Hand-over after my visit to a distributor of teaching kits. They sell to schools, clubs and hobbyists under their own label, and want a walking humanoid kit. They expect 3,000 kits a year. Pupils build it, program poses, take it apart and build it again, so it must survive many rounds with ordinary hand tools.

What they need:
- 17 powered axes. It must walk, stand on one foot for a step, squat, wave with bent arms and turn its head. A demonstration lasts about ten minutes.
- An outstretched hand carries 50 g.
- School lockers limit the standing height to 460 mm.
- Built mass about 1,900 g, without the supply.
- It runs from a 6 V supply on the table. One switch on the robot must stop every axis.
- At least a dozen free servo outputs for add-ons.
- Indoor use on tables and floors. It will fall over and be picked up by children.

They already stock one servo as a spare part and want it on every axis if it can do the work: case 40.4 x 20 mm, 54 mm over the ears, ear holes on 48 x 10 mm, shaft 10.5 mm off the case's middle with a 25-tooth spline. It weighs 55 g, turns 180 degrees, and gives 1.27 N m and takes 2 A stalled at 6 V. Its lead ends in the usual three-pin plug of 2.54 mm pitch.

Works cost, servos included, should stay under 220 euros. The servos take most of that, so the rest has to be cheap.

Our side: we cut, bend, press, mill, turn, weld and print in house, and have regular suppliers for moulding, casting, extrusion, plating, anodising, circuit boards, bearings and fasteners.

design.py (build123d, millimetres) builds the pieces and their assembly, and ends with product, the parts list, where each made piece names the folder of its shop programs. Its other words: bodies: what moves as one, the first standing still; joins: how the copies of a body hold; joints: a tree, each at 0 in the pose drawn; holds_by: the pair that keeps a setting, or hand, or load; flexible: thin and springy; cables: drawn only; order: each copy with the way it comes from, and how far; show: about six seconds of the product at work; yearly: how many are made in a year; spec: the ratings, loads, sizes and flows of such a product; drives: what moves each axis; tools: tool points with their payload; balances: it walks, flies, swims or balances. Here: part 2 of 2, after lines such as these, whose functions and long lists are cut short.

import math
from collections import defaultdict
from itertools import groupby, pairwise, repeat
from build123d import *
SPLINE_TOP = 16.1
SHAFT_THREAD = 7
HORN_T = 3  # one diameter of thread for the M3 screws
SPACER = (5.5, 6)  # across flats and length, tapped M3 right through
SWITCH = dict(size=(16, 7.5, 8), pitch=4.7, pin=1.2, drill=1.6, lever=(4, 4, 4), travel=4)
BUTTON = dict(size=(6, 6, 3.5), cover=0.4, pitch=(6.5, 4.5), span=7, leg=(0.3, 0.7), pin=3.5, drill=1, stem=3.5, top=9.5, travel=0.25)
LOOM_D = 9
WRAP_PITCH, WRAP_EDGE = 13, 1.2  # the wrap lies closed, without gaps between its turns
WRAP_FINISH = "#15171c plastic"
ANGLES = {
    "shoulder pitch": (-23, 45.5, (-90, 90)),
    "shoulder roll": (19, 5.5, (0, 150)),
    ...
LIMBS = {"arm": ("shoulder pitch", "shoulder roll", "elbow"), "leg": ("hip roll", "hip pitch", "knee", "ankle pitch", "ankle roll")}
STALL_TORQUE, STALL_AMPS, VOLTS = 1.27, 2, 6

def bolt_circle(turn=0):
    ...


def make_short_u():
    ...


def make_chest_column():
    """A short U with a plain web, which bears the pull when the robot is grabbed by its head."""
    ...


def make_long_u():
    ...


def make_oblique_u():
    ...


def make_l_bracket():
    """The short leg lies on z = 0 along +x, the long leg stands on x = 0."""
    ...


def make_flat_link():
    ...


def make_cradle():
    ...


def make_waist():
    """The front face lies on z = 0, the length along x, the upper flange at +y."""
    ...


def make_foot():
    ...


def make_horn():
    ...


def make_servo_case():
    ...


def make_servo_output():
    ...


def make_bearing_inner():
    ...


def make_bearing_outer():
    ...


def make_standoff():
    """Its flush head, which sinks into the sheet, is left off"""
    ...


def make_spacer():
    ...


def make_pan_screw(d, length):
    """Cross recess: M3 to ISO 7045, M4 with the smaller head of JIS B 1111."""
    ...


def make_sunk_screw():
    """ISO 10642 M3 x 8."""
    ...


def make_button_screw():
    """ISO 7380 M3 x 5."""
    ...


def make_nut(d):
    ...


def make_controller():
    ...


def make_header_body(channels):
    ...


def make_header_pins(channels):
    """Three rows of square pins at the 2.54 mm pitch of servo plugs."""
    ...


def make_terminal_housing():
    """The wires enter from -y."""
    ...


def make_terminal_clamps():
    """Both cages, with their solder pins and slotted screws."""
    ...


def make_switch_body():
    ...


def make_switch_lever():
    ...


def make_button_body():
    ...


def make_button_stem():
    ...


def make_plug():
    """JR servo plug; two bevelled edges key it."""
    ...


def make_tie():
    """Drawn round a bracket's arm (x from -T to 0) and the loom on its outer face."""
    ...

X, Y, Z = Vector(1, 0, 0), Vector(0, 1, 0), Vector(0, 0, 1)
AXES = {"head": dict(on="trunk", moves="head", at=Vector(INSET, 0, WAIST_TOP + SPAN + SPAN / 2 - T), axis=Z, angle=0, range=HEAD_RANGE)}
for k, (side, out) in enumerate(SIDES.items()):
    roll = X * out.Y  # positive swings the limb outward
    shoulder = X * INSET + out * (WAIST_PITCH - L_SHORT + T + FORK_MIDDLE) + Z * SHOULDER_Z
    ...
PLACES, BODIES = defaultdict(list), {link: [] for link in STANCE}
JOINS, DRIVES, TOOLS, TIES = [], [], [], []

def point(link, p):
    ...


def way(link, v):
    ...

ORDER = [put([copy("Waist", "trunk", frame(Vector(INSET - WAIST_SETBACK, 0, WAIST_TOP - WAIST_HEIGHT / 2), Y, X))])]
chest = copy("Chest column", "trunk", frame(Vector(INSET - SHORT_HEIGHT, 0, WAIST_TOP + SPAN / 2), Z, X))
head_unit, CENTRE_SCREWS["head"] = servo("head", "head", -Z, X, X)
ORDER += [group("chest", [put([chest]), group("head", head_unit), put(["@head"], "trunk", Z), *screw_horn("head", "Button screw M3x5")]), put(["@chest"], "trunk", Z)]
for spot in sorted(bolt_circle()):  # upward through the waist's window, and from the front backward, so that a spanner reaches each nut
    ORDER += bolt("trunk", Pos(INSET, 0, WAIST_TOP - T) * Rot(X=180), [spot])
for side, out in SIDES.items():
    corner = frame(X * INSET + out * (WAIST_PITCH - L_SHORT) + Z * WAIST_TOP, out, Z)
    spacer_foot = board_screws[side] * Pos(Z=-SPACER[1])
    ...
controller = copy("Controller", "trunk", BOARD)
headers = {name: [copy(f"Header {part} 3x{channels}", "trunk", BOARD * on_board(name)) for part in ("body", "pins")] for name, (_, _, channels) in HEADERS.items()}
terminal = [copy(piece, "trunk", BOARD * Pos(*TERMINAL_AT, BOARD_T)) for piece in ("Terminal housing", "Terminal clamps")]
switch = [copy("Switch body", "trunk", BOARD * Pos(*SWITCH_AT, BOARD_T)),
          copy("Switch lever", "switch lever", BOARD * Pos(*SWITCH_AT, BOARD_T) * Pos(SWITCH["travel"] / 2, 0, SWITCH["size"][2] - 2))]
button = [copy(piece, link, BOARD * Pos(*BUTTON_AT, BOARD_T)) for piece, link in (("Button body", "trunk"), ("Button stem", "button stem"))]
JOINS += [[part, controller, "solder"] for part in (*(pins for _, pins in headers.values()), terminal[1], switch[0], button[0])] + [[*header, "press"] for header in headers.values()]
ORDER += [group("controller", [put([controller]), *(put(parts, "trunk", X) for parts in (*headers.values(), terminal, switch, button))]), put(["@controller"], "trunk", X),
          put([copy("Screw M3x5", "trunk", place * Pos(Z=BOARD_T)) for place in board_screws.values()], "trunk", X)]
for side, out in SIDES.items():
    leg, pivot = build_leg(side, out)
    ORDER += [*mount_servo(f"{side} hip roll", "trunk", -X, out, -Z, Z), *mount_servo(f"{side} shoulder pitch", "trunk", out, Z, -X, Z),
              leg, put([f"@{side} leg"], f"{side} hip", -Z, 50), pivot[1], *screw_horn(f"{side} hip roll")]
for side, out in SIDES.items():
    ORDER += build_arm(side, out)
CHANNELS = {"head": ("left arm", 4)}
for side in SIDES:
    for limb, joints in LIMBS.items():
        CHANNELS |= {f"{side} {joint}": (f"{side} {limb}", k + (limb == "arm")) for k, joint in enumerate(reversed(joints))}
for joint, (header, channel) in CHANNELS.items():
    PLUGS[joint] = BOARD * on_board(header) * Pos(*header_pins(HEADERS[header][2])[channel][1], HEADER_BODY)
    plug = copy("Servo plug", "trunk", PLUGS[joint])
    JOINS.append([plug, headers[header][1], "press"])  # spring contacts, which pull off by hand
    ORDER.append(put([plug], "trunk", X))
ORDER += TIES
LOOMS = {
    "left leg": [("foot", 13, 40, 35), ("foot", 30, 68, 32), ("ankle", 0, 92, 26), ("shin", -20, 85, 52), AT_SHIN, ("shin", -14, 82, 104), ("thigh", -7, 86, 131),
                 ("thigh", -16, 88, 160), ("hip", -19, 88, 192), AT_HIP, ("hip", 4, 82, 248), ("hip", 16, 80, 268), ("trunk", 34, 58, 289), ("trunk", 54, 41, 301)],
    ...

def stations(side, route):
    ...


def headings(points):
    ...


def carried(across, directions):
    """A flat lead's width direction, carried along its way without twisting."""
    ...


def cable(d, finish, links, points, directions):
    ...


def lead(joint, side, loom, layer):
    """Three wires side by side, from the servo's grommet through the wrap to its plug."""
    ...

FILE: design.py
def wrap(loom):
    """The spiral wrap as a sleeve, and the raised edge of its strip wherever it lies still on one link."""
    links, points = zip(*loom)
    along = headings(points)
    cables = [cable(LOOM_D, WRAP_FINISH, links, points, along)]
    for link, run in groupby(zip(links, points, along), key=lambda station: station[0]):
        if spans := [Edge.make_bezier(a, a + u * (b - a).length / 3, b - v * (b - a).length / 3, b) for (_, a, u), (_, b, v) in pairwise(run)]:
            path = Wire(spans)
            quarters = round(4 * path.length / WRAP_PITCH)
            middles, ways = zip(*((path @ (k / quarters), path % (k / quarters)) for k in range(quarters + 1)))
            spokes = [a.rotate(Axis((0, 0, 0), d), 90 * k) * (LOOM_D - WRAP_EDGE / 2) / 2 for k, (a, d) in enumerate(zip(carried(X, ways), ways))]
            turns = [(d * WRAP_PITCH / math.tau + d.cross(spoke)).normalized() for d, spoke in zip(ways, spokes)]
            cables.append(cable(WRAP_EDGE, WRAP_FINISH, repeat(link), [p + spoke for p, spoke in zip(middles, spokes)], turns))
    return cables


CABLES = []
for name, route in LOOMS.items():
    side = name.split()[0]
    loom = stations(side, route)
    CABLES += wrap(loom)
    for joint, (header, channel) in CHANNELS.items():
        if header == name:
            CABLES += lead(joint, side, loom, channel - 2)


def pose(seconds, head=0, **limbs):
    """A step of the show. Each limb's angles count from the upright stance, from the trunk outward; limbs left out stand as drawn."""
    move = dict.fromkeys(AXES, 0) | {"head": head}
    for name, angles in limbs.items():
        side, limb = name.split("_")
        move |= {f"{side} {joint}": angle - AXES[f"{side} {joint}"]["angle"] for joint, angle in zip(LIMBS[limb], angles)}
    return {"move": move, "seconds": seconds}


UNDER, BESIDE, KNEE_UP = (-8, 6, 2, -4, 8), (10, 16, 21, 5, -10), (10, 55, 80, 25, -10)
ARM_OUT, ARM_BACK, ARM_FORWARD = (0, 95, 0), (-30, 10, 0), (65, 10, -20)
WAVE_UP, WAVE_DOWN = (0, 125, 60), (0, 100, -20)
SHOW = []
for stand, swing, look in (("right", "left", -40), ("left", "right", 40)):
    on_one_foot = {f"{stand}_leg": UNDER, f"{stand}_arm": ARM_OUT}
    SHOW += [pose(seconds, look, **on_one_foot, **{f"{swing}_leg": leg, f"{swing}_arm": arm})
             for seconds, leg, arm in ((0.8, BESIDE, ARM_BACK), (0.5, KNEE_UP, ARM_FORWARD), (0.5, BESIDE, ARM_BACK))]
SHOW += [pose(0.7, 60, left_arm=WAVE_UP, right_arm=WAVE_UP), pose(0.5, 0, left_arm=WAVE_DOWN, right_arm=WAVE_DOWN),
         pose(0.5, -60, left_arm=WAVE_UP, right_arm=WAVE_UP), pose(0.8)]

if __name__ == "__main__":
    cradle, short_u, chest_column, long_u, oblique_u = make_cradle(), make_short_u(), make_chest_column(), make_long_u(), make_oblique_u()
    l_bracket, flat_link, waist, foot, horn = make_l_bracket(), make_flat_link(), make_waist(), make_foot(), make_horn()
    servo_case, servo_output, inner_ring, outer_ring = make_servo_case(), make_servo_output(), make_bearing_inner(), make_bearing_outer()
    m3x5, m3x6, m3x8, m4x8 = make_pan_screw(3, 5), make_pan_screw(3, 6), make_pan_screw(3, 8), make_pan_screw(4, 8)
    sunk_screw, m3_nut, m4_nut, cable_tie = make_sunk_screw(), make_nut(3), make_nut(4), make_tie()
    spacer, standoff, button_screw = make_spacer(), make_standoff(), make_button_screw()
    board, servo_plug = make_controller(), make_plug()
    body_3x5, pins_3x5, body_3x6, pins_3x6 = make_header_body(5), make_header_pins(5), make_header_body(6), make_header_pins(6)
    assembly = Compound(children=[
        *[place * waist for place in PLACES["Waist"]],  # Waist
        *[place * cradle for place in PLACES["Cradle"]],  # Cradle
        *[place * short_u for place in PLACES["Short U"]],  # Short U
        *[place * chest_column for place in PLACES["Chest column"]],  # Chest column
        *[place * long_u for place in PLACES["Long U"]],  # Long U
        *[place * oblique_u for place in PLACES["Oblique U"]],  # Oblique U
        *[place * l_bracket for place in PLACES["L-bracket"]],  # L-bracket
        *[place * flat_link for place in PLACES["Flat link"]],  # Flat link
        *[place * foot for place in PLACES["Foot"]],  # Foot
        *[place * horn for place in PLACES["Horn"]],  # Horn
        *[place * servo_case for place in PLACES["Servo case"]],  # Servo case
        *[place * servo_output for place in PLACES["Servo output"]],  # Servo output
        *[place * inner_ring for place in PLACES["Bearing inner ring"]],  # Bearing inner ring
        *[place * outer_ring for place in PLACES["Bearing outer ring"]],  # Bearing outer ring
        *[place * standoff for place in PLACES["Pivot standoff"]],  # Pivot standoff
        *[place * m3x5 for place in PLACES["Screw M3x5"]],  # Screw M3x5
        *[place * m3x6 for place in PLACES["Screw M3x6"]],  # Screw M3x6
        *[place * m3x8 for place in PLACES["Screw M3x8"]],  # Screw M3x8
        *[place * button_screw for place in PLACES["Button screw M3x5"]],  # Button screw M3x5
        *[place * m4x8 for place in PLACES["Screw M4x8"]],  # Screw M4x8
        *[place * sunk_screw for place in PLACES["Countersunk screw M3x8"]],  # Countersunk screw M3x8
        *[place * m3_nut for place in PLACES["Nut M3"]],  # Nut M3
        *[place * m4_nut for place in PLACES["Nut M4"]],  # Nut M4
        *[place * board for place in PLACES["Controller"]],  # Controller
        *[place * spacer for place in PLACES["Spacer"]],  # Spacer
        *[place * body_3x5 for place in PLACES["Header body 3x5"]],  # Header body 3x5
        *[place * pins_3x5 for place in PLACES["Header pins 3x5"]],  # Header pins 3x5
        *[place * body_3x6 for place in PLACES["Header body 3x6"]],  # Header body 3x6
        *[place * pins_3x6 for place in PLACES["Header pins 3x6"]],  # Header pins 3x6
        PLACES["Terminal housing"][0] * make_terminal_housing(),  # Terminal housing-1
        PLACES["Terminal clamps"][0] * make_terminal_clamps(),  # Terminal clamps-1
        PLACES["Switch body"][0] * make_switch_body(),  # Switch body-1
        PLACES["Switch lever"][0] * make_switch_lever(),  # Switch lever-1
        PLACES["Button body"][0] * make_button_body(),  # Button body-1
        PLACES["Button stem"][0] * make_button_stem(),  # Button stem-1
        *[place * servo_plug for place in PLACES["Servo plug"]],  # Servo plug
        *[place * cable_tie for place in PLACES["Cable tie"]],  # Cable tie
    ])

SHEET = {"material": "aluminium 5052-H32", "finish": "matt black anodised"}
SERVO = f"LD-1501MG digital hobby servo, 55 g, metal gears, 180 deg, {STALL_TORQUE} N m and {STALL_AMPS} A at {VOLTS} V"
BEARING = "flanged ball bearing F693ZZ, 3 x 8 x 4"
SERVO_HEADER = "pin header 3x{}, 2.54 mm pitch, straight, 3 A a pin"
SUPPLY_TERMINAL = "screw terminal block, 2 poles, pcb 5.00 mm, 2.5 mm2, 250 V, 24 A"  # the grade rated for its full wire size, as type PM 5.00
POWER_SWITCH = "slide switch SPDT, 16 x 7.5, 4 mm travel, 3 A"
RUN_BUTTON = "tactile switch 6 x 6 x 9.5, through-hole, 1.6 N"
product = {
    "name": "17-axis servo bracket biped",
    "yearly": 3000,
    "pieces": {
        "Waist": {"folder": "waist", **SHEET},
        "Cradle": {"folder": "cradle", **SHEET},
        "Short U": {"folder": "short_u", **SHEET},
        "Chest column": {"folder": "chest_column", **SHEET},
        "Long U": {"folder": "long_u", **SHEET},
        "Oblique U": {"folder": "oblique_u", **SHEET},
        "L-bracket": {"folder": "l_bracket", **SHEET},
        "Flat link": {"folder": "flat_link", **SHEET},
        "Foot": {"folder": "foot", **SHEET},
        "Horn": {"bought": "servo disc horn, 25 teeth, 20 mm, aluminium, four tapped holes on 14 mm", "material": "aluminium 6061-T6", "finish": "aluminium", "grams": 2.3,
                 "threads": [{"male": False, "d": 3, "pitch": 0.5, "from": [x, y, 0], "to": [x, y, HORN_T]} for x, y in bolt_circle()]},
        "Controller": {"folder": "controller", "material": "FR4", "finish": "white"},
        "Servo case": {"bought": SERVO, "material": "PBT-GF30", "finish": "black plastic", "grams": 53.8},  # with its motor, gears and board
        "Servo output": {"bought": SERVO, "material": "steel", "finish": "steel", "grams": 1.2,
                         "threads": [{"male": False, "d": 3, "pitch": 0.5, "from": [0, 0, SPLINE_TOP], "to": [0, 0, SPLINE_TOP - SHAFT_THREAD]}]},
        "Bearing inner ring": {"bought": BEARING, "material": "steel", "finish": "steel", "grams": 0.3},
        "Bearing outer ring": {"bought": BEARING, "material": "steel", "finish": "steel", "grams": 0.7},
        "Pivot standoff": {"bought": "STANDOFF M3x3", "finish": "zinc steel"},
        "Screw M3x5": {"bought": "ISO7045 M3x5", "material": "steel", "finish": "nickel"},
        "Screw M3x6": {"bought": "ISO7045 M3x6", "material": "steel", "finish": "nickel"},
        "Screw M3x8": {"bought": "ISO7045 M3x8", "material": "steel", "finish": "nickel"},
        "Button screw M3x5": {"bought": "ISO7380 M3x5", "material": "steel", "finish": "nickel"},
        "Screw M4x8": {"bought": "JIS B 1111 M4x8 pan head screw, cross recess", "material": "steel", "finish": "nickel", "grams": 1.3,
                       "threads": [{"male": True, "d": 4, "pitch": 0.7, "from": [0, 0, 0], "to": [0, 0, -8]}]},
        "Countersunk screw M3x8": {"bought": "ISO10642 M3x8", "material": "steel", "finish": "nickel"},
        "Nut M3": {"bought": "ISO4032 M3", "finish": "zinc steel"},
        "Nut M4": {"bought": "ISO4032 M4", "finish": "zinc steel"},
        "Spacer": {"bought": "hexagon standoff M3 x 6, female-female, 5.5 across flats, brass", "material": "brass", "finish": "brass", "grams": 1.05,
                   "threads": [{"male": False, "d": 3, "pitch": 0.5, "from": [0, 0, end], "to": [0, 0, SPACER[1] / 2]} for end in (0, SPACER[1])]},
        "Header body 3x5": {"bought": SERVO_HEADER.format(5), "material": "PBT-GF30", "finish": "black plastic", "grams": 0.35},
        "Header pins 3x5": {"bought": SERVO_HEADER.format(5), "material": "brass, tinned", "finish": "tin", "grams": 0.6},
        "Header body 3x6": {"bought": SERVO_HEADER.format(6), "material": "PBT-GF30", "finish": "black plastic", "grams": 0.4},
        "Header pins 3x6": {"bought": SERVO_HEADER.format(6), "material": "brass, tinned", "finish": "tin", "grams": 0.7},
        "Terminal housing": {"bought": SUPPLY_TERMINAL, "material": "pa66", "finish": "#1a6fc4 plastic", "grams": 0.5},
        "Terminal clamps": {"bought": SUPPLY_TERMINAL, "material": "brass, tinned", "finish": "tin", "grams": 1.2},
        "Switch body": {"bought": POWER_SWITCH, "material": "zinc steel", "finish": "nickel", "grams": 2},
        "Switch lever": {"bought": POWER_SWITCH, "material": "pom", "finish": "black plastic", "grams": 0.3},
        "Button body": {"bought": RUN_BUTTON, "material": "pa6", "finish": "nickel", "grams": 0.25},
        "Button stem": {"bought": RUN_BUTTON, "material": "pom", "finish": "white plastic", "grams": 0.09},
        "Servo plug": {"bought": "JR servo plug, 3 poles, 2.54 mm pitch, 3 A", "material": "brass contacts in PA6", "finish": "black plastic", "grams": 0.4},
        "Cable tie": {"bought": "cable tie 2.5 x 100, nylon, 80 N", "material": "nylon", "finish": "black plastic", "grams": 0.3, "flexible": True},
    },
    "bodies": BODIES,
    "joins": JOINS,
    "joints": [{"name": name, "type": "hinge", "on": j["on"], "moves": j["moves"], "at": point(j["on"], j["at"]), "axis": way(j["on"], j["axis"]),
                "range": [limit - j["angle"] for limit in j["range"]]} for name, j in AXES.items()]
    + [{"name": "power switch", "type": "slide", "on": "trunk", "moves": "switch lever", "at": list(PLACES["Switch lever"][0].position), "axis": [0, 1, 0],
        "range": [-SWITCH["travel"], 0], "holds_by": switch},
       {"name": "run button", "type": "slide", "on": "trunk", "moves": "button stem", "at": list(PLACES["Button stem"][0].position), "axis": [-1, 0, 0],
        "range": [0, BUTTON["travel"]], "holds_by": button}],
    "drives": DRIVES,
    "tools": TOOLS,
    "balances": True,
    # Rails. A servo takes 0.5 A walking and 2 A starting or stalled: 9.6 A in all on one foot, and 34 A for the moment in which all start at once
    #   VIN: a 6 V, 40 A supply outside the robot, on 2.5 mm2 leads to terminal J1, which bears 24 A for good; there is no cell and no mains on board
    #   +6V: VIN through the slow 20 A fuse F13 and the 60 A MOSFETs Q2 and Q3, on 70 um copper; it falls by 0.3 V at 34 A. The MOSFETs lie back to back
    #     and block a reversed supply. Slide switch SW1 works their gates through Q4; it is the stop and cuts all drives, also with USB plugged in
    #   SERVO_1 to SERVO_12: 6 V from +6V for three channels at most (6 A stalled), each through a resettable fuse that holds 6 A and trips at 12 A.
    #     On one foot the hip's rail carries 2 A and the rail of knee and ankle 1.5 A
    #   +3V3: 3.3 V, 0.1 A, from regulator U2, for the microcontroller, buzzer, lamp and gamepad receiver. U2 is fed by USB, or from VIN ahead of the
    #     servos' path, through the 0.5 A fuse F14, SW1 and a low-leakage diode
    # Each servo holds its motor, H-bridge and potentiometer, and has no brake. It has its own lead of three wires (pulse, plus, minus)
    # and a 3 A plug. The leads of knees, ankles and elbows have extensions in the wrap, and the others' spare length lies there too
    #   J11, left leg loom: channels 1 to 3 on SERVO_1 are ankle roll, ankle pitch, knee; 4 and 5 on SERVO_2 are hip pitch, hip roll
    #   J12, left arm loom: channels 2 and 3 on SERVO_3 are elbow, shoulder roll; 4 and 5 on SERVO_4 are shoulder pitch, head
    #   J15, right arm loom: as J12, on SERVO_9 and SERVO_10, without the head
    #   J16, right leg loom: as J11, on SERVO_11 and SERVO_12
    #   J13 and J14, SERVO_5 to SERVO_8: spare
    "cables": CABLES,
    "order": ORDER,
    "show": SHOW,
    "spec": {"grams": 1900, "volts": VOLTS,
             "loads": [{"joint": f"left {joint}", "newton_metres": STALL_TORQUE} for joint in ANGLES]},
}
